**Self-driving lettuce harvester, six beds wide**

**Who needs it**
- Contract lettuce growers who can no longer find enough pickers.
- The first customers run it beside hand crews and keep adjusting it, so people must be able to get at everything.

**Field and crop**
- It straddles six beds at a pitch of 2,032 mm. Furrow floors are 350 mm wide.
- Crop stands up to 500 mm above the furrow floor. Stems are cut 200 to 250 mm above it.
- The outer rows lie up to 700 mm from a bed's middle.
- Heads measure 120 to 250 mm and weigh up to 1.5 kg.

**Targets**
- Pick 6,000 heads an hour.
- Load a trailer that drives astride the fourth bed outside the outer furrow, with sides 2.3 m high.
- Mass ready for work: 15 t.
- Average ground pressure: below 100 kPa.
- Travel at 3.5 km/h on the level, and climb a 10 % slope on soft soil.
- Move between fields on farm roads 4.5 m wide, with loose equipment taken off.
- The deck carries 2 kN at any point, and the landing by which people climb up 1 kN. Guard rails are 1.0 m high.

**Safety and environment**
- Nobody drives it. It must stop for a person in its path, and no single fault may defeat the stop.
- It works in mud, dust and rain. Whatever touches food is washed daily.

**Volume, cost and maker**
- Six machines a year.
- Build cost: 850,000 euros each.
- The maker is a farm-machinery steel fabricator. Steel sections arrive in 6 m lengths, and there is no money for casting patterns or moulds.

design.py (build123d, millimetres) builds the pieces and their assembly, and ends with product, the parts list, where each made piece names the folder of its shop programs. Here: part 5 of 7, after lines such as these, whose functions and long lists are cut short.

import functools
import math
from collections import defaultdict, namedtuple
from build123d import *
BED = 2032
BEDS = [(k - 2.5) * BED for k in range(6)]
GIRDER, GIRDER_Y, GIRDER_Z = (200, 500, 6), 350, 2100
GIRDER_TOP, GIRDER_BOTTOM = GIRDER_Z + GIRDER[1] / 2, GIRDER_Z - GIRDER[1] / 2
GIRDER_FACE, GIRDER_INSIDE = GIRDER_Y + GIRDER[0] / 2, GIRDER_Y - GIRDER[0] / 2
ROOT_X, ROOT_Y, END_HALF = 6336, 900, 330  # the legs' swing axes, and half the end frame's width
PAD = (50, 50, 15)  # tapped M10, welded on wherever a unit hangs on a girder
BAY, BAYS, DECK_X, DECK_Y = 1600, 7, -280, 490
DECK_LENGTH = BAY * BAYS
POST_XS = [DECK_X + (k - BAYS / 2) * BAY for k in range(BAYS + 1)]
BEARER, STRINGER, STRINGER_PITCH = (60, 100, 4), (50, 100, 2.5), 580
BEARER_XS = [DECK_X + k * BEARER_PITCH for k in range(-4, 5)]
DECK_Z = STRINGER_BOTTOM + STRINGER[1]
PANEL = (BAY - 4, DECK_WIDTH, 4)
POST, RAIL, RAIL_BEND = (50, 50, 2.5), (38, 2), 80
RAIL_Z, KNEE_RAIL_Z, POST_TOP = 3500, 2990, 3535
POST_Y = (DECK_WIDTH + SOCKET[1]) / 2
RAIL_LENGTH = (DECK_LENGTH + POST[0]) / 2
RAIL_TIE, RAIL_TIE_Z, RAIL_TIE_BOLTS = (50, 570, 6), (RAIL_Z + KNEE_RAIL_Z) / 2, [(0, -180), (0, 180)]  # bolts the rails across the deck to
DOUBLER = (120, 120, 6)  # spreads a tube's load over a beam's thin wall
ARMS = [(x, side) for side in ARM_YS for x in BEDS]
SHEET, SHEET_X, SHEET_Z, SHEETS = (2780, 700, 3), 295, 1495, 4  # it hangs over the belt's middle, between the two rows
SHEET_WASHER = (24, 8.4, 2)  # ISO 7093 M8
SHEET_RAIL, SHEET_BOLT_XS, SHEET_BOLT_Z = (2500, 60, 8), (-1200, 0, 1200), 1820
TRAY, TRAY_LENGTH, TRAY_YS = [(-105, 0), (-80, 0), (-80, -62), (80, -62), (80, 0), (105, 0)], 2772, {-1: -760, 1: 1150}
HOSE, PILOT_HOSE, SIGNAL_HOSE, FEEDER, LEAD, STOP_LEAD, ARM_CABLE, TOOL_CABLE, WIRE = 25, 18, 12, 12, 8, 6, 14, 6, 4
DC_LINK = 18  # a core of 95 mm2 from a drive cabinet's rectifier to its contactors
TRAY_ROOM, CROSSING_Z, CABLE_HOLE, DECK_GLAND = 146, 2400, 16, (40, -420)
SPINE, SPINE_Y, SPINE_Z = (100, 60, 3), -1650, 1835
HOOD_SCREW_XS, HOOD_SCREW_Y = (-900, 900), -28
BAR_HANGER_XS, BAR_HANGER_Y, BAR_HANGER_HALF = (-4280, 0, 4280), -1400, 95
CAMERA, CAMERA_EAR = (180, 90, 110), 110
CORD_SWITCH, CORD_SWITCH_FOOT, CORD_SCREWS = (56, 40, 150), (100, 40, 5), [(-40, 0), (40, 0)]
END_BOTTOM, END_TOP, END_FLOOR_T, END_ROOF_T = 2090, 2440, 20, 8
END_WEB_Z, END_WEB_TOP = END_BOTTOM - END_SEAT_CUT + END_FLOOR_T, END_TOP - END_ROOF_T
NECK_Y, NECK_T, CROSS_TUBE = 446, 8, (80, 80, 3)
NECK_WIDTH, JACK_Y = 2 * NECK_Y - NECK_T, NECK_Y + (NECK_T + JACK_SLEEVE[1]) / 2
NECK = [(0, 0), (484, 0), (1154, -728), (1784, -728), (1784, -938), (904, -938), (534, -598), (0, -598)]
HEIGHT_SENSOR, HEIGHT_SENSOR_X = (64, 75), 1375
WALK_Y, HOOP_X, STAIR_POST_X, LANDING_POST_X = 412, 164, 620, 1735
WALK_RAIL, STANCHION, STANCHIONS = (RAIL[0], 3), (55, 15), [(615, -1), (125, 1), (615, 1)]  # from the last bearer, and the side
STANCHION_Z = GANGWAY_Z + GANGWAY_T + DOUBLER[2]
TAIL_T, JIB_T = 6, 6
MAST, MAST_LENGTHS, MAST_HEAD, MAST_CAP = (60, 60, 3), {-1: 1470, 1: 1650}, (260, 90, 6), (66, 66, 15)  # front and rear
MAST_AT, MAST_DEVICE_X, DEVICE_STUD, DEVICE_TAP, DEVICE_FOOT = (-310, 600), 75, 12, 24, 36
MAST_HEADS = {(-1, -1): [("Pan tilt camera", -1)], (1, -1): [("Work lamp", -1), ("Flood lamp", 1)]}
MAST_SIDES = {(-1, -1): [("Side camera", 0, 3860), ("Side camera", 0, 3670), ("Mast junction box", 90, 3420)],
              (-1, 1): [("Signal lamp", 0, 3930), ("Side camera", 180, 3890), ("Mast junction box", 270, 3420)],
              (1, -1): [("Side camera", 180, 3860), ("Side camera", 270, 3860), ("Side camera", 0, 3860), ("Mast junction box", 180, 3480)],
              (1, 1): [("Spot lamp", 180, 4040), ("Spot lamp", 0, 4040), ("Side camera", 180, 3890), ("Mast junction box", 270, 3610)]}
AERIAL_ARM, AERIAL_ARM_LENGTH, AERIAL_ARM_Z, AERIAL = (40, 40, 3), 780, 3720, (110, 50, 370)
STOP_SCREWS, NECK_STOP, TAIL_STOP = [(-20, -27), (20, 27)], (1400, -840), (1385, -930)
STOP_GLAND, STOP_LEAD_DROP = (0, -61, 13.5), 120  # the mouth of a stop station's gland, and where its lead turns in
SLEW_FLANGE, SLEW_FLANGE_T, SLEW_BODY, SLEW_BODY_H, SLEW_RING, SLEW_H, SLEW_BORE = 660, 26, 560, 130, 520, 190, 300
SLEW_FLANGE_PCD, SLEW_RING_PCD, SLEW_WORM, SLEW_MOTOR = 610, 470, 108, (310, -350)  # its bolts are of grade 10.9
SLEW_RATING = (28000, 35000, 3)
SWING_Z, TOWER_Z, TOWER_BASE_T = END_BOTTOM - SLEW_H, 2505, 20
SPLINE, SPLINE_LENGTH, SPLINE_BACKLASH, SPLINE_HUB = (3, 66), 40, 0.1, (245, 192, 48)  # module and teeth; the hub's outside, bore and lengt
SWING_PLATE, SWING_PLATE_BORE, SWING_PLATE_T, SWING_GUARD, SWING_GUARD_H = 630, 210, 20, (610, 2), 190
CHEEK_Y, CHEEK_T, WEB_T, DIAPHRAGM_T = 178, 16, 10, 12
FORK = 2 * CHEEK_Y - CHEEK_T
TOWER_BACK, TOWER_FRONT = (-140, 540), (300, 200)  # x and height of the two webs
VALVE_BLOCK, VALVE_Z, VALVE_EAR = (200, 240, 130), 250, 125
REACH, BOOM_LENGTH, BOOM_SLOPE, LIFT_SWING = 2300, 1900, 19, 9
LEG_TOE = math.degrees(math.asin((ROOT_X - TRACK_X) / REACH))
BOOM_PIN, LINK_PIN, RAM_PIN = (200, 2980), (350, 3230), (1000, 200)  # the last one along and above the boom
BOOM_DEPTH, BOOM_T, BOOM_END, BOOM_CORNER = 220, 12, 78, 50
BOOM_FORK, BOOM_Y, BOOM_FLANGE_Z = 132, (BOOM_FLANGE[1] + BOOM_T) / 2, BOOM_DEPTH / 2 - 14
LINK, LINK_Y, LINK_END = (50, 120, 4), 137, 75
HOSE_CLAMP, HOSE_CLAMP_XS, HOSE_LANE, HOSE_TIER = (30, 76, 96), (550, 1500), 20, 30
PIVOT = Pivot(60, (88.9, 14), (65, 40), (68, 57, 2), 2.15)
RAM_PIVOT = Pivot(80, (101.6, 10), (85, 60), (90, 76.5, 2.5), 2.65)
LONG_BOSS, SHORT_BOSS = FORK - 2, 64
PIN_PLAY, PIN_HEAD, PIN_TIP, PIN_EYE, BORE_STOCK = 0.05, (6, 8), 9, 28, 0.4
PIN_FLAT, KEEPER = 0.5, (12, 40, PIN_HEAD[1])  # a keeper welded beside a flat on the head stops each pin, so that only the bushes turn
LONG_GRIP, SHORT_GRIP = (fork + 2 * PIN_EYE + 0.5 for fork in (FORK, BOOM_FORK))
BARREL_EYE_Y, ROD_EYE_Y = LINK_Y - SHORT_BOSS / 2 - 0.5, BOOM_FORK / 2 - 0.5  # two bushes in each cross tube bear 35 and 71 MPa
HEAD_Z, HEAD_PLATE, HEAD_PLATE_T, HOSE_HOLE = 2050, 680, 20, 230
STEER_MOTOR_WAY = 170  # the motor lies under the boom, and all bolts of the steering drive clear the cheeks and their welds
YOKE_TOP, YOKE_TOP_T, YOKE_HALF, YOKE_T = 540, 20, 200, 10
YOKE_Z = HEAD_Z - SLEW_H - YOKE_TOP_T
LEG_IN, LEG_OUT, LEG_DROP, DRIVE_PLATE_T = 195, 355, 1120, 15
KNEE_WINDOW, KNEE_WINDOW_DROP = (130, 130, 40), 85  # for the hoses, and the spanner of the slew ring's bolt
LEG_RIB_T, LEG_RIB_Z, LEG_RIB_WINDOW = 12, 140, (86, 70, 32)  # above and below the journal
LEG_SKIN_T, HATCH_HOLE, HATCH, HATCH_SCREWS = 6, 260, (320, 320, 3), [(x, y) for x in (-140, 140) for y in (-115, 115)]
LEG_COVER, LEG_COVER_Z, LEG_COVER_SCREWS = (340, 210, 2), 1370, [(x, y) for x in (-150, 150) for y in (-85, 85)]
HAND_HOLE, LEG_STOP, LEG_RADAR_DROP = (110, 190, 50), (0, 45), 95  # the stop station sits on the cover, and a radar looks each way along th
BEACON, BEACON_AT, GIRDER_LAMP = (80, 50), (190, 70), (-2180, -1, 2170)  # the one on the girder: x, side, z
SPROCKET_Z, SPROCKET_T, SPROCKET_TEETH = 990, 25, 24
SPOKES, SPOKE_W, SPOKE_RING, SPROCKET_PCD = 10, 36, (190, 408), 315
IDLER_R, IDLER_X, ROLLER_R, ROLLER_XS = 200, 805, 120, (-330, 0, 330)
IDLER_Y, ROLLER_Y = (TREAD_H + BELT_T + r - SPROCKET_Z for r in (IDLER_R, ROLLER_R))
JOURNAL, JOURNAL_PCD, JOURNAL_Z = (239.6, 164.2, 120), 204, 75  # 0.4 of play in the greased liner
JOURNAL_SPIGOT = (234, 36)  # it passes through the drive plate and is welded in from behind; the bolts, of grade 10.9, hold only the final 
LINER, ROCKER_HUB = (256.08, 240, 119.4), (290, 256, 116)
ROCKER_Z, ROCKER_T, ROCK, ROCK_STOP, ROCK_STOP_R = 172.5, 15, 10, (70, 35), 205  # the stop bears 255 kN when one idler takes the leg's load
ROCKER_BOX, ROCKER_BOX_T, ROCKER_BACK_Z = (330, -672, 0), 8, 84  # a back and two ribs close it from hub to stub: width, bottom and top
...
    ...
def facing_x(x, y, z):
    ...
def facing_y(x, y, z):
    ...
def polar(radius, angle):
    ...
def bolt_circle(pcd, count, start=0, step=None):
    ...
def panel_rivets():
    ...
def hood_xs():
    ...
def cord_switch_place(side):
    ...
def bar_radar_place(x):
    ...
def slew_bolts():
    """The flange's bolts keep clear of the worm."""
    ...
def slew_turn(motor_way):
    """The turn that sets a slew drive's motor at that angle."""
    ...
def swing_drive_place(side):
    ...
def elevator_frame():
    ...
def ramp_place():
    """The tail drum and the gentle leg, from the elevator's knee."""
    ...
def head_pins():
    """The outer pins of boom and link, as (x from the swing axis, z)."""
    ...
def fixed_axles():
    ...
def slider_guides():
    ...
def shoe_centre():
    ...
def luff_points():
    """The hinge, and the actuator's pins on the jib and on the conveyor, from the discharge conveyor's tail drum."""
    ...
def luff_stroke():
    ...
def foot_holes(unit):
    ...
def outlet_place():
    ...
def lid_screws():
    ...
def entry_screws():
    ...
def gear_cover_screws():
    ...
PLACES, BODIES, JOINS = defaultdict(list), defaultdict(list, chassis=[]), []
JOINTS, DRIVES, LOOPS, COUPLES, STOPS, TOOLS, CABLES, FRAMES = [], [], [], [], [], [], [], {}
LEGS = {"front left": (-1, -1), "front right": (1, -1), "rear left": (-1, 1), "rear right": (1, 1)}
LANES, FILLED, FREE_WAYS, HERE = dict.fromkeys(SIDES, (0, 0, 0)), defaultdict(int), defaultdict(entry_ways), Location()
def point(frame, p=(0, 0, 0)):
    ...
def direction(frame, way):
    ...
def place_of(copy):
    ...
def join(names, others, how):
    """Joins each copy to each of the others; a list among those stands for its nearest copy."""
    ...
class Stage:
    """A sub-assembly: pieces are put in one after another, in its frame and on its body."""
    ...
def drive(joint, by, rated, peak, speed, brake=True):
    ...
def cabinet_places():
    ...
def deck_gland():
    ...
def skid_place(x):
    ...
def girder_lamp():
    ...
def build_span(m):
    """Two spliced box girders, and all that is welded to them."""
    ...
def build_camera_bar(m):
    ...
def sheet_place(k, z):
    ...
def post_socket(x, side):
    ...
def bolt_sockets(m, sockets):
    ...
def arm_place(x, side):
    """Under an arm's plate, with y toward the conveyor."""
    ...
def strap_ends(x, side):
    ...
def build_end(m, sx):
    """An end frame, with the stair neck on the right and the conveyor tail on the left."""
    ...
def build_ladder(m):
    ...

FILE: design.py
def build_deck(m, right_roof):
    """The deck panels, and the guard rails, which are welded on the bench and bolted into their sockets."""
    stringers = [f"Drilled stringer-{n + 1}" for n in range(len(PLACES["Drilled stringer"]))]
    for k, x in enumerate(POST_XS[:-1]):
        place = Pos(x + BAY / 2, DECK_Y, DECK_Z)
        m.put("Deck panel" if k < BAYS - 2 else "Generator deck panel", place)
        m.put("Blind rivet", [place * Pos(*p, PANEL[2]) for p in panel_rivets()], travel=60, crimp=[stringers])
    m.put("Deck grommet", Pos(deck_gland()), travel=30, snap=["Generator deck panel-1"])
    plugs = []
    for s in SIDES:
        fence = Stage("front rail" if s < 0 else "rear rail", Pos(0, DECK_Y + s * POST_Y, 0))
        posts = [fence.put("Rail post" if 0 < k < BAYS else "Corner post", Pos(x, 0, POST_TOP))[0] for k, x in enumerate(POST_XS)]
        rails = []
        for end, half in zip(SIDES, (posts[:4], posts[4:])):
            places = [facing_x(DECK_X + end * RAIL_LENGTH / 2, 0, z) for z in (RAIL_Z, KNEE_RAIL_Z)]
            rails = [fence.put("Rail", places, X * end, RAIL_LENGTH + 100, weld=half + rails)]
            plugs += [("Rail plug", fence.frame * at((DECK_X + end * RAIL_LENGTH, 0, z), X * end, Y), rail) for z, rail in zip((RAIL_Z, KNEE_RAIL_Z), rails[0])]
        plugs += [("Post cap", fence.frame * Pos(x, 0, POST_TOP), post) for x, post in zip(POST_XS, posts)]
        m.add(fence, Z)
        bolt_sockets(m, [post_socket(x, s) for x in POST_XS])
    ties = {(x, s): at((x, DECK_Y + s * (POST_Y - POST[1] / 2), RAIL_TIE_Z), Y * -s) for x in (POST_XS[0], POST_XS[-1]) for s in SIDES}
    end = Stage("end rail")
    pair = end.put("Rail tie", [ties[POST_XS[0], s] for s in SIDES])
    end.put("End rail", [facing_y(POST_XS[0], DECK_Y, z) for z in (RAIL_Z, KNEE_RAIL_Z)], X, weld=pair)
    m.add(end, X)
    for s, side in zip(SIDES, ("Front", "Rear")):
        corner, tie = Pos(POST_XS[-1], DECK_Y + s * POST_Y), m.put("Rail tie", ties[POST_XS[-1], s])
        knee = m.put(f"{side} knee bar", corner * Pos(0, 0, KNEE_RAIL_Z), travel=700, weld=tie)
        rail = m.put(f"{side} walk rail", corner * Pos(0, 0, RAIL_Z), travel=1200, weld=tie + knee + right_roof)
        xs = [BEARER_XS[-1] + BEARER[0] / 2 + x for x, where in STANCHIONS if where == s]
        feet = m.put("Doubler plate", [Pos(x, s * (WALK_Y + RAIL[0] / 2), STANCHION_Z - DOUBLER[2]) for x in xs], weld=["Gangway-1"])
        m.put("Stanchion", [at((x, s * WALK_Y, STANCHION_Z), X * s, Y * s) for x in xs], Y * s, 60, weld=[feet] + knee + rail)
    for tie in ties.values():
        m.fasten("Bolt M10x70", tie * Pos(0, 0, RAIL_TIE[2]), RAIL_TIE_BOLTS, 80)
        m.fasten("Lock nut M10", tie * at((0, 0, -POST[1]), -Z), RAIL_TIE_BOLTS, 30)
    for piece, place, tube in plugs:  # the plastic goes in when the welding is done
        m.put(piece, place, travel=40, press=[tube])


def pin_head(stage, span, p):
    """Where a pin's head lies on its fork: on the side toward the machine's end, with z along the pin."""
    side = math.copysign(1, direction(stage.frame, Y)[0] * stage.frame.position.X)
    return at((p[0], side * span / 2, p[1]), Y * -side)


def pin_eyes(stage, fork, pins, cheeks, piece="Pin eye"):
    eyes = stage.put(piece, [at((x, s * fork / 2, z), Y * s) for x, z in pins for s in SIDES], weld=[cheeks])
    beside = Pos(((PIVOT if piece == "Pin eye" else RAM_PIVOT).d + KEEPER[0]) / 2 + 2 * PIN_FLAT, 0, 0) * Rot(180, 0, 0)
    stage.put("Pin keeper", [pin_head(stage, fork + 2 * PIN_EYE, p) * beside for p in pins], travel=40, weld=[eyes])


def pivot_pin(stage, piece, grip, p, body):
    """A hardened pin along y, put in from the machine's end and kept by its head and a circlip."""
    head = pin_head(stage, grip - 0.5, p)
    pin = stage.put(piece, head, direction(head, -Z), grip + 40, body)
    clip, pivot = ("Ram pin circlip", RAM_PIVOT) if piece == "Ram pin" else ("Circlip", PIVOT)
    stage.put(clip, head * Pos(0, 0, grip + (pivot.groove - pivot.clip[2]) / 2), travel=30, body=body, snap=pin)


def ram_range(anchor, pivot, eye, angles):
    """How far a cylinder's rod moves while its eye turns about the pivot by those angles about y."""
    lengths = [((Pos(pivot) * Rot(0, a, 0) * Pos(eye - pivot)).position - anchor).length for a in angles]
    return sorted(round(v - (eye - anchor).length) for v in lengths)


def fit_wheel(stage, axle, p, side):
    wheel = stage.put("Idler wheel" if "idler" in axle else "Mid roller", at((*p, side * WHEEL_Z), Z * side), travel=140, body=axle)
    stage.put("Lock nut M24", at((*p, side * WHEEL_NUT_Z), Z * side), travel=60, body=axle)
    return wheel[0]


def build_track(leg, frame):
    """The rocking undercarriage: a beam with three rollers, a fixed idler and one on a tensioning slider."""
    body = f"{leg} rocker"
    t = Stage(body, frame, body)
    plate = t.put("Rocker plate", Pos(0, 0, ROCKER_Z))
    hub = t.put("Rocker hub", at((0, 0, JOURNAL_Z + (JOURNAL[2] - ROCKER_HUB[2]) / 2), Z, Y), weld=plate)
    stub = t.put("Rocker stub", Pos(0, STUB_Y, STUB_END), -Z, weld=plate)
    ribs = t.put("Rocker rib", [facing_x(s * (ROCKER_BOX[0] - ROCKER_BOX_T) / 2, 0, ROCKER_Z - ROCKER_T / 2) for s in SIDES], -Z, weld=plate)
    t.put("Rocker back", Pos(0, 0, ROCKER_BACK_Z), -Z, weld=ribs + hub + stub)
    beams = t.put("Track beam", Pos(0, 0, (BEAM_GAP + BEAM_T) / 2), -Z, weld=stub)
    hubs = t.put("Wheel hub", [at((*p, 0), -Z) for p in fixed_axles()], weld=beams)
    guides = t.put("Slider guide", [at((*p, 0), Y) for p in slider_guides()], -Z, weld=beams)
    spacers = t.put("Beam spacer", [at((*p, 0), Y) for p in BEAM_SPACERS], -Z, weld=beams)
    beams += t.put("Track beam", Pos(0, 0, -(BEAM_GAP + BEAM_T) / 2), -Z, weld=stub + hubs + guides + spacers)
    t.put("Tension block", at((TENSION_X, TENSION_Y, 0), X, Z), Y, weld=beams)
    t.put("Track adjuster", at((TENSION_X, TENSION_Y, 0), -X, Z), travel=60)
    t.put("Cap screw M16x45", at((BUTTRESS[0], TENSION_Y, 0), X, Z), travel=60)
    slider = Stage(f"{leg} slider", frame * Pos(-IDLER_X, IDLER_Y), body)
    hubs += slider.put("Wheel hub", at((0, 0, 0), -Z), weld=slider.put("Idler slider"))
    t.add(slider, -X, 400)
    pin = (ADJUSTER_PIN[0] - IDLER_X, TENSION_Y)
    t.put("Bolt M20x80", Pos(*pin, ADJUSTER_FORK[2] / 2), travel=100)
    t.put("Lock nut M20", at((*pin, -ADJUSTER_FORK[2] / 2), -Z), travel=60)
    t.put("Rocking liner", at((0, 0, JOURNAL_Z + (JOURNAL[2] - LINER[2]) / 2), Z, Y), press=hub)
    t.put("Grease nipple", at((0, ROCKER_HUB[0] / 2, JOURNAL_Z + JOURNAL[2] / 2), Y), travel=30)
    axles = {}
    for name, p, seat in zip(("roller 1", "roller 2", "roller 3", "rear idler", "front idler"), fixed_axles() + [(-IDLER_X, IDLER_Y)], hubs):
        name = f"{leg} {name}"
        t.joint(name, body, name, p, Z)
        face = at((*p, -WHEEL_Z), -Z)
        outer, inner = t.unit(("Wheel bearing outer", face), ("Wheel bearing inner", face, name), -Z, 120)
        join([outer], [seat], "press")
        t.put("Hub circlip", face * Pos(0, 0, (HUB_CLIP[3] - HUB_CLIP[2]) / 2), travel=30, snap=[seat])
        t.put("Wheel axle", Pos(*p), -Z, body=name, press=[inner])
        fit_wheel(t, name, p, 1)
        axles[name] = p
    return t, plate, axles

def build_foot(leg, head_frame):
    """Head, steering drive, yoke, final drive and track."""
    head, yoke, rocker, sprocket = (f"{leg} {n}" for n in ("head", "yoke", "rocker", "sprocket"))
    f = Stage(f"{leg} foot", head_frame * Pos(0, 0, HEAD_Z), head)
    plate = f.put("Head plate")
    cheeks = f.put("Head cheek", [facing_y(0, s * CHEEK_Y, HEAD_PLATE_T) for s in SIDES], Z, weld=plate)
    pin_eyes(f, FORK, [(x - REACH, z - HEAD_Z) for x, z in head_pins()], cheeks)
    f.put("Head nose", facing_y(0, 0, HEAD_PLATE_T), X, weld=plate + cheeks)
    upright = Pos(head_frame.position)
    ring = f.frame.inverse() * upright * Pos(0, 0, HEAD_Z)
    slew = f.unit(("Slew housing", slew_turn(STEER_MOTOR_WAY)), ("Slew ring", ring, yoke), -Z, 500)
    f.put("Bolt M20x45", [slew_turn(STEER_MOTOR_WAY) * at((*p, -SLEW_FLANGE_T), -Z) for p in slew_bolts()], travel=200)
    f.joint(f"{leg} steer", head, yoke, (0, 0, 0), Z, (-95, 95))
    drive(f"{leg} steer", slew, *SLEW_RATING)
    side = LEGS[leg][0] * LEGS[leg][1]
    FRAMES[f"{leg} lamp"] = f.frame * at((BEACON_AT[0], side * (CHEEK_Y + CHEEK_T / 2), HEAD_PLATE_T + BEACON_AT[1]), Y * side)
    f.put("Marker lamp", f.frame.inverse() * FRAMES[f"{leg} lamp"])

    y = Stage(yoke, upright, yoke)
    top = y.put("Yoke top", Pos(0, 0, YOKE_Z))
    sides = y.put("Yoke side", [facing_y(0, s * (YOKE_HALF - YOKE_T / 2), YOKE_Z) for s in SIDES], -Z, weld=top)
    inner = y.put("Drive plate", facing_x(LEG_IN, 0, SPROCKET_Z), weld=sides + top)
    stop = y.put("Rock stop", facing_x(LEG_OUT, 0, SPROCKET_Z - ROCK_STOP_R), weld=inner)
    y.put("Rocking journal", facing_x(JOURNAL_Z, 0, SPROCKET_Z), -X, weld=inner)
    ribs = y.put("Leg rib", [Pos((LEG_IN + DRIVE_PLATE_T + LEG_OUT) / 2, 0, SPROCKET_Z + s * LEG_RIB_Z) for s in SIDES], X, weld=sides + inner)
    y.put("Leg skin", facing_x(LEG_OUT, 0, SPROCKET_Z), weld=sides + top + stop + ribs)
    y.put("Hose grommet", Pos(0, 0, YOKE_Z), travel=40, snap=top)
    f.add(y, -Z)
    f.on(yoke, upright)
    in_knee, *others = bolt_circle(SLEW_RING_PCD, 8)
    f.fasten("Bolt M16x45", at((0, 0, YOKE_Z), -Z), [in_knee])
    f.via(Z * -KNEE_WINDOW_DROP, X * -YOKE_TOP)
    f.fasten("Bolt M16x45", at((0, 0, YOKE_Z), -Z), others)
    f.put("Safety radar", [at((0, s * YOKE_HALF, YOKE_Z - LEG_RADAR_DROP), Y * s) for s in SIDES], travel=40)
    skin = facing_x(LEG_OUT + LEG_SKIN_T, 0, LEG_COVER_Z)
    cover, station = f.put("Leg cover", skin), skin * Pos(*LEG_STOP, LEG_COVER[2])
    f.fasten("Button screw M6x12", skin * Pos(0, 0, LEG_COVER[2]), LEG_COVER_SCREWS)
    stop_button(f, station, "Tapping screw 4.2x13")
    f.put("Stop grommet", station * Pos(0, -STOP_LEAD_DROP, -LEG_COVER[2]), travel=30, snap=cover)
    FRAMES[f"{leg} stop"] = upright * station

    f.on(yoke, upright * facing_x(0, 0, SPROCKET_Z))
    track, rocker_plate, axles = build_track(leg, f.frame)
    f.add(track, -Z)
    final = f.unit(("Final drive case", HERE), ("Final drive hub", HERE, sprocket), -Z, 500)
    f.fasten("Bolt M16x180", Pos(0, 0, LEG_IN + JOURNAL_SPIGOT[1]), bolt_circle(JOURNAL_PCD, 8), 330)
    wheel = f.put("Sprocket", way=-Z, body=sprocket)
    f.fasten("Bolt M16x45", at((0, 0, -SPROCKET_T / 2), -Z), bolt_circle(SPROCKET_PCD, SPOKES), 200, sprocket)
    # The endless belt goes on sideways, with the idler run back and the wheels of that side still off. It runs round, but is drawn still on the rocker
    belt = f.put("Rubber track", way=-Z, travel=400, body=rocker)[0]
    wheels = {name: fit_wheel(f, name, p, -1) for name, p in axles.items()}
    f.put("Leg hatch", Pos(0, 0, LEG_OUT + LEG_SKIN_T))
    f.fasten("Button screw M6x12", Pos(0, 0, LEG_OUT + LEG_SKIN_T + HATCH[2]), HATCH_SCREWS)
    f.joint(f"{leg} rock", yoke, rocker, (0, 0, 0), Z, (-ROCK, ROCK), holds_by="load")  # uneven ground moves it
    STOPS.extend({"joint": f"{leg} rock", "at": s * ROCK, "between": rocker_plate + stop} for s in SIDES)
    f.joint(f"{leg} track", yoke, sprocket, (0, 0, 0), Z)
    drive(f"{leg} track", final, 5000, 7500, 120)  # 4 km/h on the road
    COUPLES.extend({"follows": name, "drive": f"{leg} track", "between": [copy] + wheel, "belt": belt} for name, copy in wheels.items())
    FRAMES[head], FRAMES[yoke] = head_frame, upright
    return f


def build_leg(m, leg):
    """A tower that swings on its king post, and a parallelogram boom that a cylinder presses down."""
    sx, sy = LEGS[leg]
    tower, boom, link, ram, rod, head = (f"{leg} {n}" for n in ("tower", "boom", "link", "ram", "rod", "head"))
    root = at((sx * ROOT_X, sy * ROOT_Y, 0), Z, (*polar(1, sy * (90 + sx * LEG_TOE)), 0))
    m.on("chassis", root)
    housing = root.inverse() * at((sx * ROOT_X, 0, END_BOTTOM), Z, X * sx) * swing_drive_place(sx * sy)
    slew = m.unit(("Slew housing", housing), ("Slew ring", Pos(0, 0, END_BOTTOM), tower), -Z, 500)
    m.put("Bolt M20x45", [housing * at((*p, -SLEW_FLANGE_T), -Z) for p in slew_bolts()], travel=200)
    m.joint(f"{leg} swing", "chassis", tower, (0, 0, END_BOTTOM), Z * (-sx * sy), (0, 90 + round(LEG_TOE)))  # in line with the span for the road
    drive(f"{leg} swing", slew, *SLEW_RATING)

    t = Stage(tower, root * Pos(0, 0, TOWER_Z + TOWER_BASE_T), tower)
    base = t.put("Tower base", Pos(0, 0, -TOWER_BASE_T))
    post = t.put("King post", Pos(0, 0, SWING_Z - TOWER_Z - TOWER_BASE_T), -Z, weld=base)
    cheeks = t.put("Tower cheek", [facing_y(0, s * CHEEK_Y, 0) for s in SIDES], Z, weld=base)
    for (x, z), piece in ((BOOM_PIN, "Pin eye"), (LINK_PIN, "Ram pin eye")):
        pin_eyes(t, FORK, [(x, z - TOWER_Z - TOWER_BASE_T)], cheeks, piece)
    diaphragm = t.put("Tower diaphragm", Pos(0, 0, TOWER_FRONT[1] - DIAPHRAGM_T), travel=700, weld=post + cheeks)
    back = at((TOWER_BACK[0], 0, 0), -X, -Y)
    t.put("Tower back", back, weld=base + cheeks + diaphragm)
    t.put("Fork web", facing_x(TOWER_FRONT[0], 0, 0), weld=base + cheeks + diaphragm)
    t.put("Valve block", back * Pos(0, VALVE_Z, WEB_T / 2))
    t.fasten("Bolt M10x25", back * Pos(0, VALVE_Z, WEB_T / 2 + 15), [(s * VALVE_EAR, 0) for s in SIDES], 200)
    m.add(t, Z, 800)
    m.on(tower, root)
    m.put("Post ring", Pos(0, 0, SWING_Z), -Z, 160)
    p = Stage(f"{leg} swing plate", root * Pos(0, 0, SWING_Z - SWING_PLATE_T), tower)
    plate = p.put("Swing plate")
    p.put("Spline hub", Pos(0, 0, -SPLINE_HUB[2]), -Z, weld=plate)
    p.put("Swing guard", way=-Z, weld=plate)
    m.add(p, -Z)
    m.fasten("Bolt M16x45", at((0, 0, SWING_Z - SWING_PLATE_T), -Z), bolt_circle(SLEW_RING_PCD, 8), 260)
    m.put("Post nut", at((0, 0, SWING_Z - SWING_PLATE_T - SPLINE_HUB[2]), -Z), travel=160)

    inner = [Vector(x, 0, z) for x, z in (BOOM_PIN, LINK_PIN)]
    outer = [Vector(x, 0, z) for x, z in head_pins()]
    b = Stage(boom, root * Pos(inner[0]) * Rot(0, BOOM_SLOPE, 0), boom)
    flanges = b.put("Boom flange", [Pos(BOOM_LENGTH / 2, 0, s * BOOM_FLANGE_Z) for s in SIDES])
    ends = b.put("Boom end", [at((BOOM_LENGTH / 2 + s * (BOOM_LENGTH / 2 + BOOM_END), 0, 0), X * s, Y * s) for s in SIDES], weld=flanges)
    cheeks = [b.put("Boom cheek", facing_y(0, s * BOOM_Y, 0), Y * s, weld=flanges + ends)[0] for s in SIDES]
    pin_eyes(b, BOOM_FORK, [RAM_PIN], cheeks)
    bosses = b.put("Root boss", facing_y(0, 0, 0), weld=cheeks) + b.put("Tip boss", facing_y(BOOM_LENGTH, 0, 0), weld=cheeks)
    bushes = [at((x, s * LONG_BOSS / 2, 0), Y * s) for x in (0, BOOM_LENGTH) for s in SIDES]
    b.put("Pivot bush", bushes, travel=60, press=[bosses])
    m.add(b, X)
    pivot_pin(m, "Long pin", LONG_GRIP, BOOM_PIN, tower)

    eye = (Pos(inner[0]) * Rot(0, BOOM_SLOPE, 0) * Pos(RAM_PIN[0], 0, RAM_PIN[1])).position
    line = (eye - inner[1]).normalized()
    c = Stage(f"{leg} cylinder", root)
    cylinder = c.unit(("Lift barrel", at(inner[1], line.cross(Y), line), ram), ("Lift rod", at(eye, line.cross(Y), line), rod), Z)
    c.put("Ram pin bush", [at(inner[1] + Y * (s * BARREL_EYE_Y), Y * s) for s in SIDES], travel=80, body=ram, press=cylinder[:1])
    c.put("Pivot bush", [at(eye + Y * (s * ROD_EYE_Y), Y * s) for s in SIDES], travel=60, body=rod, press=cylinder[1:])
    m.add(c, Z, 300)
    m.on(boom, b.frame)
    pivot_pin(m, "Short pin", SHORT_GRIP, RAM_PIN, boom)
    m.on(tower, root)

    k = Stage(link, root * Pos(inner[1]) * Rot(0, BOOM_SLOPE, 0), link)
    bosses = k.put("Long boss", facing_y(BOOM_LENGTH, 0, 0))
    for s in SIDES:
        tube = k.put("Link tube", facing_x(BOOM_LENGTH / 2, s * LINK_Y, 0), Y * s, weld=bosses[:1])
        bosses += k.put("Short boss", facing_y(0, s * LINK_Y, 0), Y * s, weld=tube)
        k.put("Mounting pad", [Pos(x, s * LINK_Y, LINK[1] / 2) for x in HOSE_CLAMP_XS], weld=tube)
    clamps = [at((x, s * LINK_Y, LINK[1] / 2 + PAD[2]), Z, X * s) for x in HOSE_CLAMP_XS for s in SIDES]
    k.put("Hose clamp", clamps)
    k.put("Bolt M10x110", [c * Pos(0, 0, HOSE_CLAMP[2]) for c in clamps])
    k.put("Ram pin bush", bushes[:2], travel=80, press=[bosses])
    k.put("Pivot bush", bushes[2:], travel=60, press=[bosses])
    m.add(k, Z)
    pivot_pin(m, "Ram pin", LONG_GRIP, LINK_PIN, tower)

    m.joint(f"{leg} boom", tower, boom, inner[0], Y)
    m.joint(f"{leg} link", tower, link, inner[1], Y)
    m.joint(f"{leg} head", boom, head, outer[0], Y)
    m.joint(f"{leg} ram", tower, ram, inner[1], Y)
    m.joint(f"{leg} lift", ram, rod, eye, line, ram_range(inner[1], inner[0], eye, (-LIFT_SWING, LIFT_SWING)), "slide")
    m.loop([link, head], outer[1], Y)
    m.loop([rod, boom], eye, Y)
    drive(f"{leg} lift", cylinder, 340000, 500000, 5)  # 170 and 250 bar; 65 kN and 30 mm/s at the track, over 560 mm; its brake is the load-holding valves
    m.add(build_foot(leg, root * Pos(REACH, 0, 0)), Vector(1, 0, -0.2).normalized(), 700)
    for p in head_pins():
        pivot_pin(m, "Long pin", LONG_GRIP, p, head)
    FRAMES.update({tower: root, link: k.frame, ram: place_of(cylinder[0]), f"{leg} swing drive": root * housing})
    m.on("chassis", HERE)


def take_up_place(side, x):
    return facing_x(x, side * (TROUGH_HALF + TAKE_UP_LUG[0] / 2), 0)


def build_trough(name, frame, body, kind, run, sections, beds, bed_length):
    """Sides and slider beds, welded all along so that they wash clean."""
    t = Stage(name, frame, body)
    middles = [run / 2 + (k - (beds - 1) / 2) * bed_length for k in range(beds)]
    laid = []
    for x in middles:
        laid += t.put(f"{kind} slider bed", facing_x(x, 0, 0), weld=laid[-1:])
    stations = [(x, RETURN_BAR_Z) for x in middles if sections > 1]
    bars = t.put("Trough bar", [facing_y(x, 0, z) for x, z in stations], -Z)
    for s in SIDES:
        last = []
        for k in range(sections):
            x = run / 2 + (k - (sections - 1) / 2) * BED
            beside = [n for n, middle in zip(laid, middles) if abs(middle - x) < (BED + bed_length) / 2 - 1]
            beside += [n for n, station in zip(bars, stations) if abs(station[0] - x) < BED / 2]
            last = t.put(f"{kind} trough side", at((x, s * TROUGH_HALF, 0), X * -s, Y * -s), Y * s, weld=beside + last)
            if not k:
                t.put("Take-up lug", take_up_place(s, TAKE_UP_X), Y * s, weld=last)
    return t


def drum_bolts(stage, bolt, place, y):
    stage.put(bolt, [place * at((0, s * y, k * DRUM_BOLT_Z), Y * s) for s in SIDES for k in SIDES], travel=60)


def fit_belt(stage, name, run, belt, tail=HERE):
    """The tail drum with its take-ups, a drum in the knee if the tail lies before one, the drum motor at the head, and the belt."""
    shells, wall = {}, TROUGH_HALF + TAIL_T * (name == "cross")
    drums = [("tail drum", tail, "Tail drum", direction(tail, -X), "Bolt M10x45", wall + TAKE_UP[2]),
             *[("knee drum", HERE, "Tail drum", -Z, "Bolt M10x20", TROUGH_HALF)] * (tail is not HERE),
             ("drum motor", Pos(run, 0, 0), "Drum motor", X, None if name == "cross" else "Bolt M10x20", TROUGH_HALF)]
    for role, place, kind, way, bolt, y in drums:
        joint = f"{name} {role}"
        drum = stage.unit((f"{kind} shaft", place * facing_y(0, 0, 0)), (f"{kind} shell", place * facing_y(0, 0, 0), joint), way)
        if role == "tail drum":
            stage.put("Take-up block", [place * at((0, s * wall, 0), Y * s) for s in SIDES], travel=40)
        if bolt:
            drum_bolts(stage, bolt, place, y)
        stage.joint(joint, stage.body, joint, place.position, Y)
        shells[joint] = drum[1]
    drive(joint, drum, 90, 160, 330, False)  # 0.4 m/s
    motor, loop = shells.pop(joint), stage.wind(belt)  # threaded in and spliced
    COUPLES.extend({"follows": idler, "drive": joint, "between": [shell, motor], "belt": loop} for idler, shell in shells.items())
    for s in SIDES:
        screw = Stage(f"jack screw {len(PLACES['Nut M16']) + 1}", stage.frame * tail, stage.body)
        screw.put("Bolt M16x180", take_up_place(s, TAKE_UP[0] / 2 + TAKE_UP_SCREW))
        screw.put("Nut M16", take_up_place(s, TAKE_UP_X + TAKE_UP_LUG[2]), -X, 130)
        stage.add(screw, direction(tail, X), 130)


def build_elevator(m):
    e, ramp = Stage("elevator", elevator_frame()), ramp_place()
    beds = []
    for s in SIDES:
        beds += e.put("Elevator bed", facing_x(ELEVATOR_RUN / 2 + s * (ELEVATOR_RUN - BED_SHORT) / 4, 0, 0), weld=beds[:1])
    sides = [e.put("Elevator side", facing_y(0, s * (TROUGH_HALF - TROUGH_T / 2), 0), Y * s, weld=beds)[0] for s in SIDES]
    e.put("Ramp bed", ramp * facing_x(RAMP_RUN / 2, 0, 0), direction(ramp, Z), weld=sides)
    e.put("Transfer chute", Pos(ELEVATOR_RUN + CHUTE_AT[0], 0, CHUTE_AT[1]) * Rot(0, ELEVATOR_SLOPE + CHUTE_SLOPE, 0) * facing_x(0, 0, 0), X, weld=sides)
    for s, side in zip(SIDES, sides):
        e.put("Take-up lug", ramp * take_up_place(s, TAKE_UP_X), Y * s, weld=[side])
        e.put("Trough splice", e.frame.inverse() * at((-CROSS_RUN / 2, -s * TROUGH_HALF, CROSS_Z), Y * -s, -X), weld=[side])
    fit_belt(e, "elevator", ELEVATOR_RUN, "Elevator belt", ramp)
    (x, z), inside = shoe_centre(), TROUGH_HALF - TROUGH_T
    e.put("Belt shoe", [at((x, s * inside, z), Y * -s) for s in SIDES], Z, 100)
    e.put("Bolt M10x100", [at((x, s * TROUGH_HALF, z), Y * s) for s in SIDES], travel=110)
    e.put("Lock nut M10", [at((x, s * (inside - HOLD_DOWN_SHOE[1]), z), Y * -s) for s in SIDES], travel=30)
    m.on("chassis", e.frame)
    m.add(e, X)
    m.via(X * ELEVATOR_RUN, Z * -550, X * (2 * RAMP_RUN))  # its foot ducks under the top tube
    trough_bolts(m, "Bolt M10x20", ELEVATOR_BOLT_XS, TROUGH_BOLT_ZS[:1])
    m.on("chassis", HERE)


def trough_bolts(stage, piece, xs, zs, sides=SIDES):
    stage.put(piece, [at((x, s * (TROUGH_HALF - TROUGH_T), z), Y * -s) for s in sides for x in xs for z in zs], travel=40)


def build_conveyors(m):
    for k in range(SHEETS):
        m.put("Back sheet", sheet_place(k, SHEET_Z), -Z, 400)
        face, points = sheet_place(k, SHEET_BOLT_Z) * Pos(0, 0, SHEET[2]), [(x, 0) for x in SHEET_BOLT_XS]
        m.fasten("Sheet washer", face, points)
        m.fasten("Bolt M8x16", face * Pos(0, 0, SHEET_WASHER[2]), points)
    cross = at((CROSS_RUN / 2, 0, CROSS_Z), Z, -X)
    trough = build_trough("cross trough", cross, "chassis", "Cross", CROSS_RUN, len(BEDS), len(BEDS), CROSS_BED_LENGTH)
    trough.on("chassis", HERE)
    straps = [(*strap_ends(x, s), Y * s) for x in STRAP_XS for s in SIDES]
    trough.put("Strap lug", [at(low, out) for low, high, out in straps], Z, weld=[[f"Cross trough side-{n + 1}" for n in range(2 * len(BEDS))]])
    m.add(trough, path=[[0, 0, -330], [0, -1200, 0]])
    m.put("Conveyor strap", [at(low + out * (STRAP_LUG[2] / 2), out, high - low) for low, high, out in straps], travel=60)
    m.put("Bolt M10x16", [at(end + out * (STRAP_LUG[2] / 2 + STRAP[1]), out) for *ends, out in straps for end in ends], travel=40)
    m.on("chassis", cross)
    fit_belt(m, "cross", CROSS_RUN, "Cross belt")
    build_elevator(m)
    drum_bolts(m, "Bolt M10x20", cross * Pos(CROSS_RUN, 0, 0), TROUGH_HALF + TROUGH_SPLICE[2])  # they hold the drum motor and the elevator's foot

    stations = [SHORT_RUN / 2 + x for x in SHORT_BOLT_XS]
    frame = at((DISCHARGE_TAIL[0], 0, DISCHARGE_TAIL[1]), Z, -X)
    d = Stage("discharge", frame, "discharge")
    pivot, anchor, eye = luff_points()
    tube = d.put("Cross tube", facing_y(LUFF_RAM_X, 0, eye.Z))
    for s, piece in zip(SIDES, ("Luff lug", "Luff cheek")):
        d.put(piece, at((LUFF_RAM_X - CROSS_TUBE[0] / 2, LUFF_RAM_Y - s * LUFF_FORK / 2, eye.Z), -Y, -X), -X, weld=tube)
    boards = [d.put("Side board", facing_y(0, s * (TROUGH_HALF + BOARD_T / 2), 0), Y * s, weld=tube)[0] for s in SIDES]
    bar = d.put("Luff bar", facing_y(*pivot), travel=NECK_WIDTH, weld=boards)
    for s in SIDES:
        ribs = d.put("Board rib", [Pos(x, s * (TROUGH_HALF + BOARD_T + BOARD_RIB[1] / 2), z) for x, z in BOARD_RIBS], Y * s, weld=[boards])
        join(ribs[:1], bar, "weld")
        d.put("Board stay", [Pos(x, s * (TROUGH_HALF + BOARD_T + BOARD_STAY[1] / 2), z) * Rot(0, 90 - slope, 0) for (x, z), slope in BOARD_STAYS], Y * s, weld=[boards])
    d.put("Ram guard", at((RAM_GUARD_AT[0], -RAM_GUARD_HALF, RAM_GUARD_AT[1]), -Z, Y), weld=boards)
    d.add(build_trough("discharge trough", frame, "discharge", "Short", SHORT_RUN, 1, 2, SHORT_BED_LENGTH), -X, SHORT_RUN)
    trough_bolts(d, "Bolt M10x20", stations, TROUGH_BOLT_ZS)
    d.put("Lock nut M10", [at((x, s * (TROUGH_HALF + BOARD_T), z), Y * s) for s in SIDES for x in stations for z in TROUGH_BOLT_ZS], travel=40)
    m.on("chassis", frame)
    m.joint("discharge hinge", "chassis", "discharge", pivot, -Y)
    fit_belt(d, "discharge", SHORT_RUN, "Discharge belt")
    m.put("Luff bush", [at(pivot + Y * (s * (NECK_Y + NECK_T / 2)), Y * s) for s in SIDES], travel=80, press=[["Luff boss-1", "Luff boss-2"]])
    m.add(d, X, 1000)
    m.put("Shoulder screw 20x60", [at(pivot + Y * (s * (NECK_WIDTH - 1) / 2), Y * s) for s in SIDES], travel=100, body="discharge")
    line = (anchor - eye).normalized()
    cylinder = m.unit(("Luff barrel", at(eye, line.cross(Y), line), "luff ram"), ("Luff rod", at(anchor, line.cross(Y), line), "luff rod"), -Z)
    m.via(Z * -160, X * SHORT_RUN)
    for p, body in ((anchor, "chassis"), (eye, "discharge")):
        m.put("Shoulder screw 20x60", at(p + Y * (LUFF_FORK / 2), -Y), travel=100, body=body)
    m.joint("luff ram", "discharge", "luff ram", eye, Y)
    m.joint("luff", "luff ram", "luff rod", anchor, line, luff_stroke(), "slide")
    m.loop(["luff rod", "chassis"], anchor, Y)
    drive("luff", cylinder, 12000, 16000, 50)
    FRAMES.update({"cross": cross, "discharge": frame, "luff ram": place_of(cylinder[0])})
    m.on("chassis", HERE)


def build_cabinet(m, k, frame):
    c = Stage(f"cabinet {k + 1}", frame)
    body = c.put("Cabinet body")
    floor = c.put("Cabinet floor", way=-Z, weld=body)
    c.put("Board standoff", [Pos(*PCB_AT) * Pos(*p) for p in PCB_SCREWS], -Z, 30, press=floor)
    c.put("Earth stud", Pos(*CABINET_EARTH, CABINET_T), weld=floor)
    c.put("Cabinet top", Pos(0, 0, CABINET[2] - CABINET_T), weld=body)
    c.put("Lid bar", [facing_y(x, LID_Y, 0) for x, z in lid_screws()[::2]], Y, weld=body)
    c.put("Cable entry", Pos(*CABLE_ENTRY, CABINET[2]), travel=30)
    c.fasten("Tapping screw 4.2x13", Pos(*CABLE_ENTRY, CABINET[2] + ENTRY_FRAME[1]), entry_screws())
    c.put("Stop board", Pos(*PCB_AT, STANDOFF[1]), Y)
    c.fasten("Cap screw M3x6", Pos(*PCB_AT, STANDOFF[1] + PCB[2]), PCB_SCREWS)
    units = ({"small": "Contactor", "tall": "Servo supply", "middle": "Motion controller", "fuses": "Arm terminals"} if k else
             {"small": "Safety controller", "large": "Vision computer", "middle": "Vehicle controller", "fuses": "Fuse block"})
    for size, name in units.items():
        p = UNITS[size][0]
        c.put(name, Pos(*p, CABINET_T), *((Z, 120) if size == "small" else (Y, 350)))
        c.fasten("Button screw M4x8", at((*p, 0), -Z), [(s * UNIT_SCREW_X, 0) for s in SIDES])
    c.put("Filter fan", Pos(*FAN_AT), -Z, 80, snap=floor)
    c.put("Outlet filter", outlet_place(), X, 40, snap=body)
    m.on("chassis", frame)
    m.add(c, -Z, 450)
    bolts = [at((x, CABINET_T, z), Y) for x, z in CABINET_BOLTS]
    m.put("Bolt M10x16", bolts.pop(2))
    m.via(Y * 25, Z * 120, Y * 400)  # over the tall unit, and down behind it
    m.put("Bolt M10x16", bolts, travel=400)
    place = at((0, LID_Y, 0), Y, -X)
    d = Stage(f"cabinet lid {k + 1}", frame)
    lid = d.put("Cabinet lid", facing_x(0, LID_Y, 0), Y)
    d.put("Earth stud", facing_y(LID_EARTH[0], LID_Y, LID_EARTH[1]), weld=lid)
    d.put("Lid gasket", place, -Y, glue=lid)
    m.add(d, Y, 100)
    m.fasten("Button screw M5x10", place * Pos(0, 0, CABINET_T), lid_screws())
    m.on("chassis", HERE)


def stop_button(stage, place, screw="Button screw M4x10"):
    stage.put("Stop button", place)
    stage.fasten(screw, place * Pos(0, 0, 4), STOP_SCREWS, 80)


def stop_places():
    return [at((sx * (ROOT_X + END_HALF + x), s * (NECK_Y + NECK_T / 2), END_WEB_TOP + z), Y * s, X * -s) for sx, s, (x, z) in ((-1, -1, TAIL_STOP), (-1, 1, TAIL_STOP), (1, 1, NECK_STOP))]


def canopy_corner(z):
    """On a pad at the front corner of the canopy's left end."""
    return at((-GEN_LENGTH / 2 - PAD[2], (GEN_RETURN - GEN_WIDTH) / 2, z), -X, -Y)


def hang_door(c, frame, s, wall):
    """A door on two hinges at its side s, with a quarter-turn latch whose cam goes behind the other jamb."""
    piece, louvres = ("Panel door", LOUVRE_ZS[:2]) if s < 0 else ("Engine door", LOUVRE_ZS)
    name = f"{piece.lower()} {len(PLACES[piece]) + 1}"
    latch, jambs = f"{name} latch", [f"Door jamb-{n + 1}" for n in range(len(PLACES["Door jamb"]))]
    d = Stage(name, frame, name)
    door = d.put(piece)
    d.put("Louvre blade", [at((0, z, 0), X, -Z) for z in louvres], -Z, weld=door)
    d.put("Door grip", [at((k * GRIP_X, -GRIP[0] / 2, GEN_T), Z, Y) for k in SIDES], weld=door)
    c.on(name, frame)
    c.add(d, Z)
    for z in HINGE_ZS:
        place = at((s * HINGE_AXIS[0], z, 0), Z, X * s)
        leaves = c.unit(("Hinge frame leaf", place, "chassis"), ("Hinge door leaf", place), Z)
        JOINS.extend([leaf, sheet, "weld"] for leaf, sheet in zip(leaves, [wall] + door))
    if s < 0:
        c.put("Door pane", at((*WINDOW_AT, 0), -Z), travel=60, glue=door)  # polyurethane glazing adhesive
    place = at((-s * LATCH_X, 0, 0), Z, X * -s)
    lock = c.unit(("Latch housing", place), ("Latch wing", place, latch), Z, 40)
    c.put("Latch nut", place * at((0, 0, 0), -Z), travel=30)
    cam = c.put("Latch cam", place, -Z, 30, latch)
    c.put("Button screw M6x12", place * at((0, 0, -LATCH_GRIP - LATCH_CAM[2]), -Z), travel=30, body=latch)
    jamb = min(jambs, key=lambda n: (place_of(n).position - place_of(lock[1]).position).length)
    c.joint(name, "chassis", name, (s * HINGE_AXIS[0], 0, HINGE_AXIS[1]), Y * s, (0, DOOR_SWING), after={latch: 90}, holds_by=cam + [jamb])
    c.joint(latch, name, latch, (-s * LATCH_X, 0, 0), Z, (0, 90), holds_by=lock)


def build_generator(m):
    frame = Pos(GEN_X, DECK_Y, GEN_Z)
    m.on("chassis", frame)
    m.put("Generator base", travel=1200)
    m.fasten("Bolt M16x45", Pos(0, 0, 26), GEN_FEET, 300)
    for unit in GEN_UNITS:
        m.put(unit, travel=1200)
        m.fasten("Bolt M16x45", Pos(0, 0, GEN_BASE_H + GEN_UNIT_FOOT), foot_holes(unit))
    c = Stage("canopy", frame)
    turns, jambs = [Rot(0, 0, a) for a in (0, 180)], []
    sides = c.put("Canopy side", [t * Pos(0, -GEN_WIDTH / 2) for t in turns])
    for turn, side in zip(turns, sides):
        inside = turn * at((0, GEN_T - GEN_WIDTH / 2, 0), Y, -X)
        jambs += c.put("Door jamb", [inside * Pos(s * DOOR_X + k * JAMB_X, DOOR_Z) for s in SIDES for k in SIDES], weld=[side])
    c.put("Earth stud", at((CANOPY_EARTH[0], GEN_T + JAMB[2] - GEN_WIDTH / 2, CANOPY_EARTH[1]), Y), weld=[jambs])
    ends = c.put("Canopy end", [t * facing_x(GEN_LENGTH / 2 - GEN_T, 0, 0) for t in turns], Z, GEN_HEIGHT, weld=sides)
    bulkhead = c.put("Radiator bulkhead", facing_x(GEN_UNITS["Radiator"][0][0] + RADIATOR[0] / 2 + BULKHEAD_GAP, 0, 0), Z, GEN_HEIGHT, weld=sides)
    c.put("Canopy roof", facing_x(0, 0, GEN_HEIGHT), Z, weld=sides + ends + bulkhead)
    c.put("Mounting pad", [canopy_corner(z) * Pos(0, 0, -PAD[2]) for z in (FAULT_LAMP_Z, STUB_AERIAL_Z)], weld=sides[:1])
    for turn, side in zip(turns, sides):
        for s in SIDES:
            hang_door(c, frame * turn * facing_y(s * DOOR_X, -GEN_WIDTH / 2, DOOR_Z), s, side)
    m.add(c, Z, GEN_HEIGHT)
    m.put("Fault lamp", canopy_corner(FAULT_LAMP_Z))
    m.put("Stub aerial", canopy_corner(STUB_AERIAL_Z))
    for turn, side in zip(turns, sides):
        wall = turn * facing_y(0, -GEN_WIDTH / 2, 0)
        m.put("Canopy shim", [wall * Pos(x, GEN_BOLT_Z, -GEN_T - CANOPY_SHIM[2]) for x in GEN_BOLT_XS], -Z, 100)
        m.fasten("Bolt M10x30", wall, [(x, GEN_BOLT_Z) for x in GEN_BOLT_XS])
        stop_button(m, wall * Pos(*GEN_STOP), "Tapping screw 4.2x13")
        m.put("Stop grommet", wall * Pos(GEN_STOP[0], GEN_STOP[1] - STOP_LEAD_DROP, -GEN_T), travel=30, snap=[side])
    m.on("chassis", HERE)


def mast_place(sx, sy, z):
    return Pos(sx * (ROOT_X + MAST_AT[0]), sy * MAST_AT[1], z)


def mast_side(sx, sy, bearing, z):
    """On a pad of a mast. What sits beside it looks along the rows, and what sits before it looks down."""
    out = Vector(*[round(v) for v in polar(1, bearing)])
    return mast_place(sx, sy, z) * at(out * (MAST[0] / 2 + PAD[2]), out, (Y * -sy if out.X else Z).cross(out))

def mast_devices(sx, sy):
    """Each piece on a mast and its place; the junction box comes last."""
    top = mast_place(sx, sy, END_TOP + MAST_LENGTHS[sy])
    above = [(piece, top * Pos(s * MAST_DEVICE_X, 0, MAST_HEAD[2])) for piece, s in MAST_HEADS[sx, sy]] if sy < 0 else [("Satellite aerial", top * Pos(0, 0, MAST_CAP[2]))]
    return above + [(piece, mast_side(sx, sy, bearing, z)) for piece, bearing, z in MAST_SIDES[sx, sy]]


def height_sensor():
    return at((ROOT_X + END_HALF + HEIGHT_SENSOR_X, (PAD[1] - NECK_WIDTH) / 2, END_WEB_TOP + NECK[4][1]), -Z)


def aerial_foot():
    return Pos(ROOT_X + MAST_AT[0] + MAST[0] / 2 + AERIAL_ARM_LENGTH - AERIAL_ARM[0], MAST_AT[1], AERIAL_ARM_Z + AERIAL_ARM[1] / 2)


def build_services(m):
    m.put("Power pack", skid_place(POWER_PACK_X), -Z, 500)
    m.fasten("Bolt M10x25", skid_place(POWER_PACK_X) * Pos(0, 0, 12), SKID_BOLTS, 530)
    for k, frame in enumerate(cabinet_places()):
        build_cabinet(m, k, frame)
    spines, ears = [["Left spine-1", "Right spine-1"]], [(s * CAMERA_EAR, 0) for s in SIDES]
    for x in BEDS:
        under = at((x, SPINE_Y, SPINE_Z - SPINE[1] / 2), -Z)
        m.put("Rivet nut", [under * Pos(*p) for p in ears], travel=60, crimp=spines)
        m.put("Depth camera", under)
        m.fasten("Button screw M6x16", under * Pos(0, 0, 4), ears)
    nuts = [Pos(x + dx, SPINE_Y + HOOD_SCREW_Y, SPINE_Z + SPINE[1] / 2) for x in hood_xs() for dx in HOOD_SCREW_XS]
    m.put("Rivet nut", nuts, travel=60, crimp=spines)
    m.put("Camera hood", [facing_x(x, SPINE_Y, SPINE_Z) for x in hood_xs()], Z)
    m.put("Button screw M6x16", [p * Pos(0, 0, GEN_T) for p in nuts], travel=60)
    for mast in MAST_SIDES:
        for k, (piece, place) in enumerate(mast_devices(*mast)):
            m.put(piece, place, travel=30)
            if k < len(MAST_HEADS.get(mast, ())):
                m.put("Bolt M10x25", place * at((0, 0, -MAST_HEAD[2]), -Z), travel=30)
    m.put("Height sensor", height_sensor(), travel=30)
    m.put("Radio aerial", aerial_foot())
    m.put("Bolt M10x20", aerial_foot() * at((0, 0, -AERIAL_ARM[2]), -Z), travel=80)
    m.put("Marker lamp", girder_lamp())
    m.put("Safety radar", [bar_radar_place(x) for x in BAR_HANGER_XS], travel=40)
    for s in SIDES:
        m.put("Cord switch", cord_switch_place(s), -Z)
        m.fasten("Cap screw M5x12", cord_switch_place(s) * Pos(0, 0, CORD_SWITCH_FOOT[2]), CORD_SCREWS)
    for place in stop_places():
        stop_button(m, place)


def build_gripper(arm, frame):
    """Two geared jaws close round the head; the knife of one cuts the stem against the anvil of the other, and the head stands on both."""
    tool = f"{arm} tool"
    a = Stage(f"{arm} gripper", frame, tool)
    bracket = a.put("Tool frame")
    gears, pattern = [], bolt_circle(CUTTER.output_pcd, 4, 45)
    jaws = [(s, edge, f"{arm} {edge.lower()} jaw", Pos(s * JAW_X, JAW_Y, TOOL_T)) for s, edge in zip(SIDES, ("Knife", "Anvil"))]
    for s, edge, jaw, axis in jaws:
        if s < 0:
            actuator = a.unit(("Cutter servo case", axis), ("Cutter servo output", axis, jaw), Z, CUTTER.depth + 20)
            a.fasten("Cap screw M4x16", axis * Pos(0, 0, CUTTER.flange_t), bolt_circle(CUTTER.case_pcd, 4, 45), 40)
            drive(jaw, actuator, *CUTTER_RATING)  # the two jaws share the torque: 285 N peak at the knife, shut in 0.4 s
        else:
            a.put("Jaw hub", axis, travel=40, body=jaw)
            a.put("Jaw pivot", axis * at((0, 0, JAW_PIVOT[-1][1]), -Z), Z, 50)
            a.put("Cap screw M8x20", axis * at((0, 0, -TOOL_T), -Z), travel=30)
        gears += a.put("Jaw gear", axis * Pos(0, 0, CUTTER.height) * Rot(0, 0, 90 * (s > 0)), travel=40, body=jaw)
    a.put("Gear cover", at((0, JAW_Y, TOOL_T), -X, Z), Y, 100)
    a.fasten("Button screw M4x8", at((0, JAW_Y, -GEAR_COVER_T), -Z, -X), gear_cover_screws())
    for s, edge, jaw, axis in jaws:
        j, top = Stage(jaw, frame * at((s * JAW_X, JAW_Y, 0), Z * s, X * s), jaw), JAW_BLADE_Z - JAW_POST_LENGTH
        post = j.put("Jaw post", Pos(0, JAW_POST_Y, s * (top + JAW_POST_LENGTH / 2)))
        j.put("Jaw finger", Pos(0, 0, s * (top - FINGER_T / 2)), Z * -s, weld=post)
        j.put("Jaw blade", Pos(0, 0, s * (JAW_BLADE_Z + JAW_BLADE_T / 2)), Z * s, weld=post)
        waist = Pos(0, 0, s * (JAW_BLADE_Z - CRADLE_RISE))
        cradle = j.put("Jaw cradle", waist, X, weld=post)
        out, along = [(p + q) / 2 for p, q in zip(*CRADLE[1:3])]
        for k in SIDES:
            seat = waist * Pos(out, JAW_LENGTH + k * (JAW_LENGTH - along)) * Rot(0, 0, 90 + 45 * k) * Pos(0, CRADLE_BAR[1] / 2)
            j.put("Jaw pad", seat, direction(seat, Y), 20, glue=cradle)  # food-grade silicone adhesive
        lip = at((0, JAW_LENGTH, s * JAW_BLADE_Z), Z * -s, Y * s)
        j.put(edge, lip * Pos(0, 0, -JAW_BLADE_T - (KNIFE if s < 0 else ANVIL)[2]), Z * s, 40)
        j.fasten("Button screw M4x10" if s < 0 else "Button screw M4x16", lip, KNIFE_SCREWS, 30)
        a.add(j, Z, 60)
        a.fasten("Cap screw M5x20", axis * Pos(0, 0, top - TOOL_T), pattern, body=jaw)
        a.joint(jaw, tool, jaw, axis.position, Z * -s, (0, JAW_OPEN) if s < 0 else None)
    COUPLES.append({"follows": f"{arm} anvil jaw", "drive": f"{arm} knife jaw", "ratio": 1, "between": gears[::-1]})
    TOOLS.append({"on": bracket[0], "at": point(frame, (0, JAW_Y + JAW_LENGTH, JAW_BLADE_Z - CRADLE_RISE)), "payload_kg": 1.5})
    return a


def parked(side):
    return 0, SHOULDER_POSES[side], ELBOW_POSE, 0, -SHOULDER_POSES[side] - ELBOW_POSE, 0


def build_arm(m, k):
    """An arm is bolted under its plate as it comes, and its gripper, built on the bench, is screwed to the flange."""
    arm, foot, pose = f"arm {k + 1}", arm_place(*ARMS[k]), parked(ARMS[k][1])
    frames = {"base": foot * at((0, 0, 0), -Y, -Z)}
    frames["shoulder"] = frames["base"] * Pos(BASE_H + SHOULDER_DROP, 0, 0)
    frames["upper arm"] = frames["shoulder"] * Rot(0, pose[1], 0)
    frames["elbow"] = frames["forearm"] = frames["upper arm"] * Pos(UPPER_ARM, 0, 0) * Rot(0, pose[2], 0)
    frames["wrist"] = frames["forearm"] * Pos(FOREARM, 0, 0) * Rot(0, pose[4], 0)
    frames["tool"] = frames["wrist"] * at((WRIST, 0, 0), X, -Y)
    FRAMES.update({f"{arm} {link}": frame for link, frame in frames.items()})
    bodies, links = ["chassis"] + [f"{arm} {link}" for link in frames][1:], []
    for n, (piece, frame) in enumerate(zip(("Arm base", "Shoulder", "Upper arm", "Elbow", "Forearm", "Wrist", "Tool flange"), frames.values())):
        m.on(bodies[n], frame)
        links.append(m.copy(piece, HERE))
        if n:
            m.joint(f"{arm} J{n}", bodies[n - 1], bodies[n], (0, 0, 0), (X, Y, Y, X, Y, Z)[n - 1], [s * ARM_LIMITS[n - 1] - pose[n - 1] for s in SIDES])
            drive(f"{arm} J{n}", links[-2:], *(LARGE_RATING if n <= 3 else SMALL_RATING))
    m.on("chassis", HERE)
    m.step(links, -Z, 200)
    for s in SIDES:
        m.fasten("Cap screw M10x30", foot * at((0, 0, -ARM_FOOT[2]), -Z), [p for p in ARM_FOOT_BOLTS if p[0] * s > 0])
        m.via(Z * -40, Vector(direction(foot, X)) * (s * 300))
    m.add(build_gripper(arm, frames["tool"]), -Z, 100)
    m.fasten("Cap screw M6x16", frames["tool"] * Pos(0, 0, TOOL_T), bolt_circle(FLANGE_PCD, 4, 45), 30, bodies[-1])


def build_machine():
    m = Stage("harvester")
    build_span(m)
    build_camera_bar(m)
    build_end(m, -1)
    build_deck(m, build_end(m, 1))
    build_ladder(m)
    for leg in LEGS:
        build_leg(m, leg)
    build_generator(m)
    build_services(m)
    build_conveyors(m)
    for k in range(len(ARMS)):
        build_arm(m, k)
    lay_cables()
    return m.steps


# ======== Cables and hoses
def on(body, *points, frame=None):
    """Corners of a cable that move with a body, given in its frame."""
    return [(body, Vector(point(frame or FRAMES[body], p))) for p in points]


def fixed(*points):
    return on("chassis", *points, frame=HERE)


def course(d, corners, bend):
    """Straights between the corners, joined by bends of so many diameters where there is room: body, place and way at each straight's ends."""
    bodies, points = zip(*corners)
    ways = [(b - a).normalized() for a, b in zip(points, points[1:])]
    wanted = [0] + [bend * d * math.tan(math.radians(a.get_angle(b)) / 2) for a, b in zip(ways, ways[1:])] + [0]
    room = [min(1, (b - a).length / (s + t + 0.001)) for a, b, s, t in zip(points, points[1:], wanted, wanted[1:])]
    cuts = [t * min(room[max(k - 1, 0):k + 1]) for k, t in enumerate(wanted)]
    through = []
    for k, way in enumerate(ways):
        for body, p in ((bodies[k], points[k] + way * cuts[k]), (bodies[k + 1], points[k + 1] - way * cuts[k + 1])):
            if not through or (p - through[-1][1]).length > 0.5:
                through.append((body, p, way))
    return through


def cable(d, corners, bend=4, finish="black rubber"):
    through = [[body, [round(c, 2) for c in p], [round(c, 4) for c in way]] for body, p, way in course(d, corners, bend)]
    CABLES.append({"d": d, "finish": finish, "through": through})


def tray_run(d, side, x0, x1, open_end=False):
    """The next free lane of the front or rear tray: in over its edge, and out over its edge or through its end."""
    across, floor, height = LANES[side]
    if across + d > TRAY_ROOM:
        across, floor, height = 0, floor + height, 0
    LANES[side] = across + d + 1, floor, max(height, d)
    y, z = TRAY_YS[side] + across + (d - TRAY_ROOM) / 2, GIRDER_TOP + TRAY[2][1] + floor + d / 2 + 1
    dip = math.copysign(40 + 6 * d, x1 - x0)
    return fixed((x0, y, CROSSING_Z), (x0 + dip, y, z), *([(x1, y, z)] if open_end else [(x1 - dip, y, z), (x1, y, CROSSING_Z)]))


def via_tray(d, side, start, end, bend=4):
    """Two leads, each given from its terminal outward, and the run between them."""
    x0, x1 = start[-1][1].X, end[-1][1].X
    run = tray_run(d, side, x0, x1, abs(x1) > DECK_LENGTH / 2)
    if len(run) == 3:
        lane, goal = run[-1][1], end[-1][1]
        if goal.Z <= GIRDER_TOP:
            run += fixed((x1, lane.Y, goal.Z))
        elif abs(goal.Y - lane.Y) > 8 * d:
            run += fixed((x1, goal.Y, lane.Z))
    cable(d, start + run + end[::-1], bend)


def bundled(hole, pitch):
    """The next free place in a hole that several cables share."""
    FILLED[hole] += 1
    return polar(pitch * math.sqrt(FILLED[hole] - 0.5), 137.5 * FILLED[hole])


def terminal(unit, along=0):
    """In a cabinet: a place on a unit's row of terminals, or the stop board's plug of that name."""
    if unit not in UNITS:
        return PCB_AT[0] + PCB_PLUGS[unit] + 2.5, PCB_AT[1] + PCB_PLUG_Y, STANDOFF[1] + PCB[2]
    (x, y), (length, width, height) = UNITS[unit]
    return x + along, y + 10 - width / 2, CABINET_T + height + 12


def cabinet_lead(k, unit):
    """From a terminal out through the nearest free way of the cable entry."""
    u, v = way = min(FREE_WAYS[k], key=lambda p: (abs(p[0] - terminal(unit)[0]), -p[1]))
    FREE_WAYS[k].remove(way)
    start, entry = terminal(unit, bundled((k, unit), 11)[0]), (CABLE_ENTRY[0] + u, CABLE_ENTRY[1] + v)
    return on("chassis", start, (*start[:2], start[2] + 45), (*entry, CABINET[2] - 45), (*entry, CROSSING_Z - CABINET_Z), frame=cabinet_places()[k])


def wire_cabinet(k):
    """The wires inside a cabinet, and the earth of its box and lid."""
    frame, stud_top, fan = cabinet_places()[k], (*CABINET_EARTH, CABINET_T + 20), (FAN_AT[0] - FAN_HOLE / 2 + 1, FAN_AT[1], 57)
    if k:  # at the arms' terminals each run line branches to one contactor and one stop line of all four arms; the mirror contacts lie in the feedback loop
        links = [(DC_LINK, terminal("tall", x), terminal("small", -x)) for x in (38, 57)] + [(WIRE, terminal("tall", -55), stud_top)]
        links += [(WIRE, terminal("middle", -42), fan), (WIRE, terminal("middle", 36), terminal("24 V"))]
        for n, plug in enumerate(("run A", "run B")):
            links += [(WIRE, terminal(plug), terminal("fuses", 40 + 20 * n)), (WIRE, terminal("fuses", 48 + 20 * n), terminal("small", 44 + 6 * n))]
            links += [(STOP_LEAD, terminal("middle", 20 + 8 * n), terminal("fuses", -60 - 12 * n))]  # EtherCAT for the two arms of one bed
        links += [(WIRE, terminal("small", 56), terminal("feedback"))]
    else:  # every unit has a fused way of its own, and the run lines go to the terminals of the legs' and the generator's stop leads
        loads = [terminal("large", 50), terminal("middle", 42), terminal("small", -55), fan, terminal("24 V"), terminal("run A"), terminal("run B")]
        links = [(WIRE if n else STOP_LEAD, terminal("fuses", -82 + 5 * n), load) for n, load in enumerate(loads)] + [(WIRE, terminal("large", 57), stud_top)]
        links += [(WIRE, terminal("small", 44 + 6 * n), end) for n, end in enumerate(map(terminal, ("channel A", "channel B", "feedback")))]
        links += [(WIRE, terminal("fuses", 75), terminal("middle", 36)), (WIRE, terminal("fuses", 82), terminal("small", -48))]  # CAN, and the stop valves' feedback
        links += [(STOP_LEAD, terminal("large", -54), terminal("middle", -38))]  # Ethernet: guidance and radio commands one way, track speed and height the other
    for n, (d, a, b) in enumerate(links):
        z = max(a[2], b[2], 105) + 4 * d + n
        cable(d, on("chassis", a, (*a[:2], z), (*b[:2], z), b, frame=frame))
    x, z = LID_EARTH
    cable(WIRE, on("chassis", stud_top, (*CABINET_EARTH, 130), (x, 60, z), (x, LID_Y - 20, z), frame=frame))  # long enough to lay the lid aside


def generator_lead():
    u, v = bundled("deck", 14)
    return fixed(*[(deck_gland().X + u, deck_gland().Y + v, z) for z in (GEN_Z + PANEL_TERMINALS_Z, CROSSING_Z)])


def stop_lead(place, along=0, aside=0, body="chassis"):
    """From a stop station's gland, down and in past the plate that it sits on."""
    x, y, z = STOP_GLAND
    return on(body, (x + along, y, z), (x + along, y - 20, z), (x + along + aside, -STOP_LEAD_DROP, z + 10), (x + along + aside, -STOP_LEAD_DROP, -50), frame=place)


def skid_lead(x, out, top):
    return fixed(*[(x, GIRDER_FACE + PAD[2] + out, z) for z in (GIRDER_Z + top, CROSSING_Z)])


def valve_lead(leg, row, y, height):
    x, top = TOWER_BACK[0] - 30 - 35 * row, TOWER_Z + TOWER_BASE_T + VALVE_Z + VALVE_BLOCK[1] / 2
    return on(f"{leg} tower", (x, y, top), (x, y, top + height))
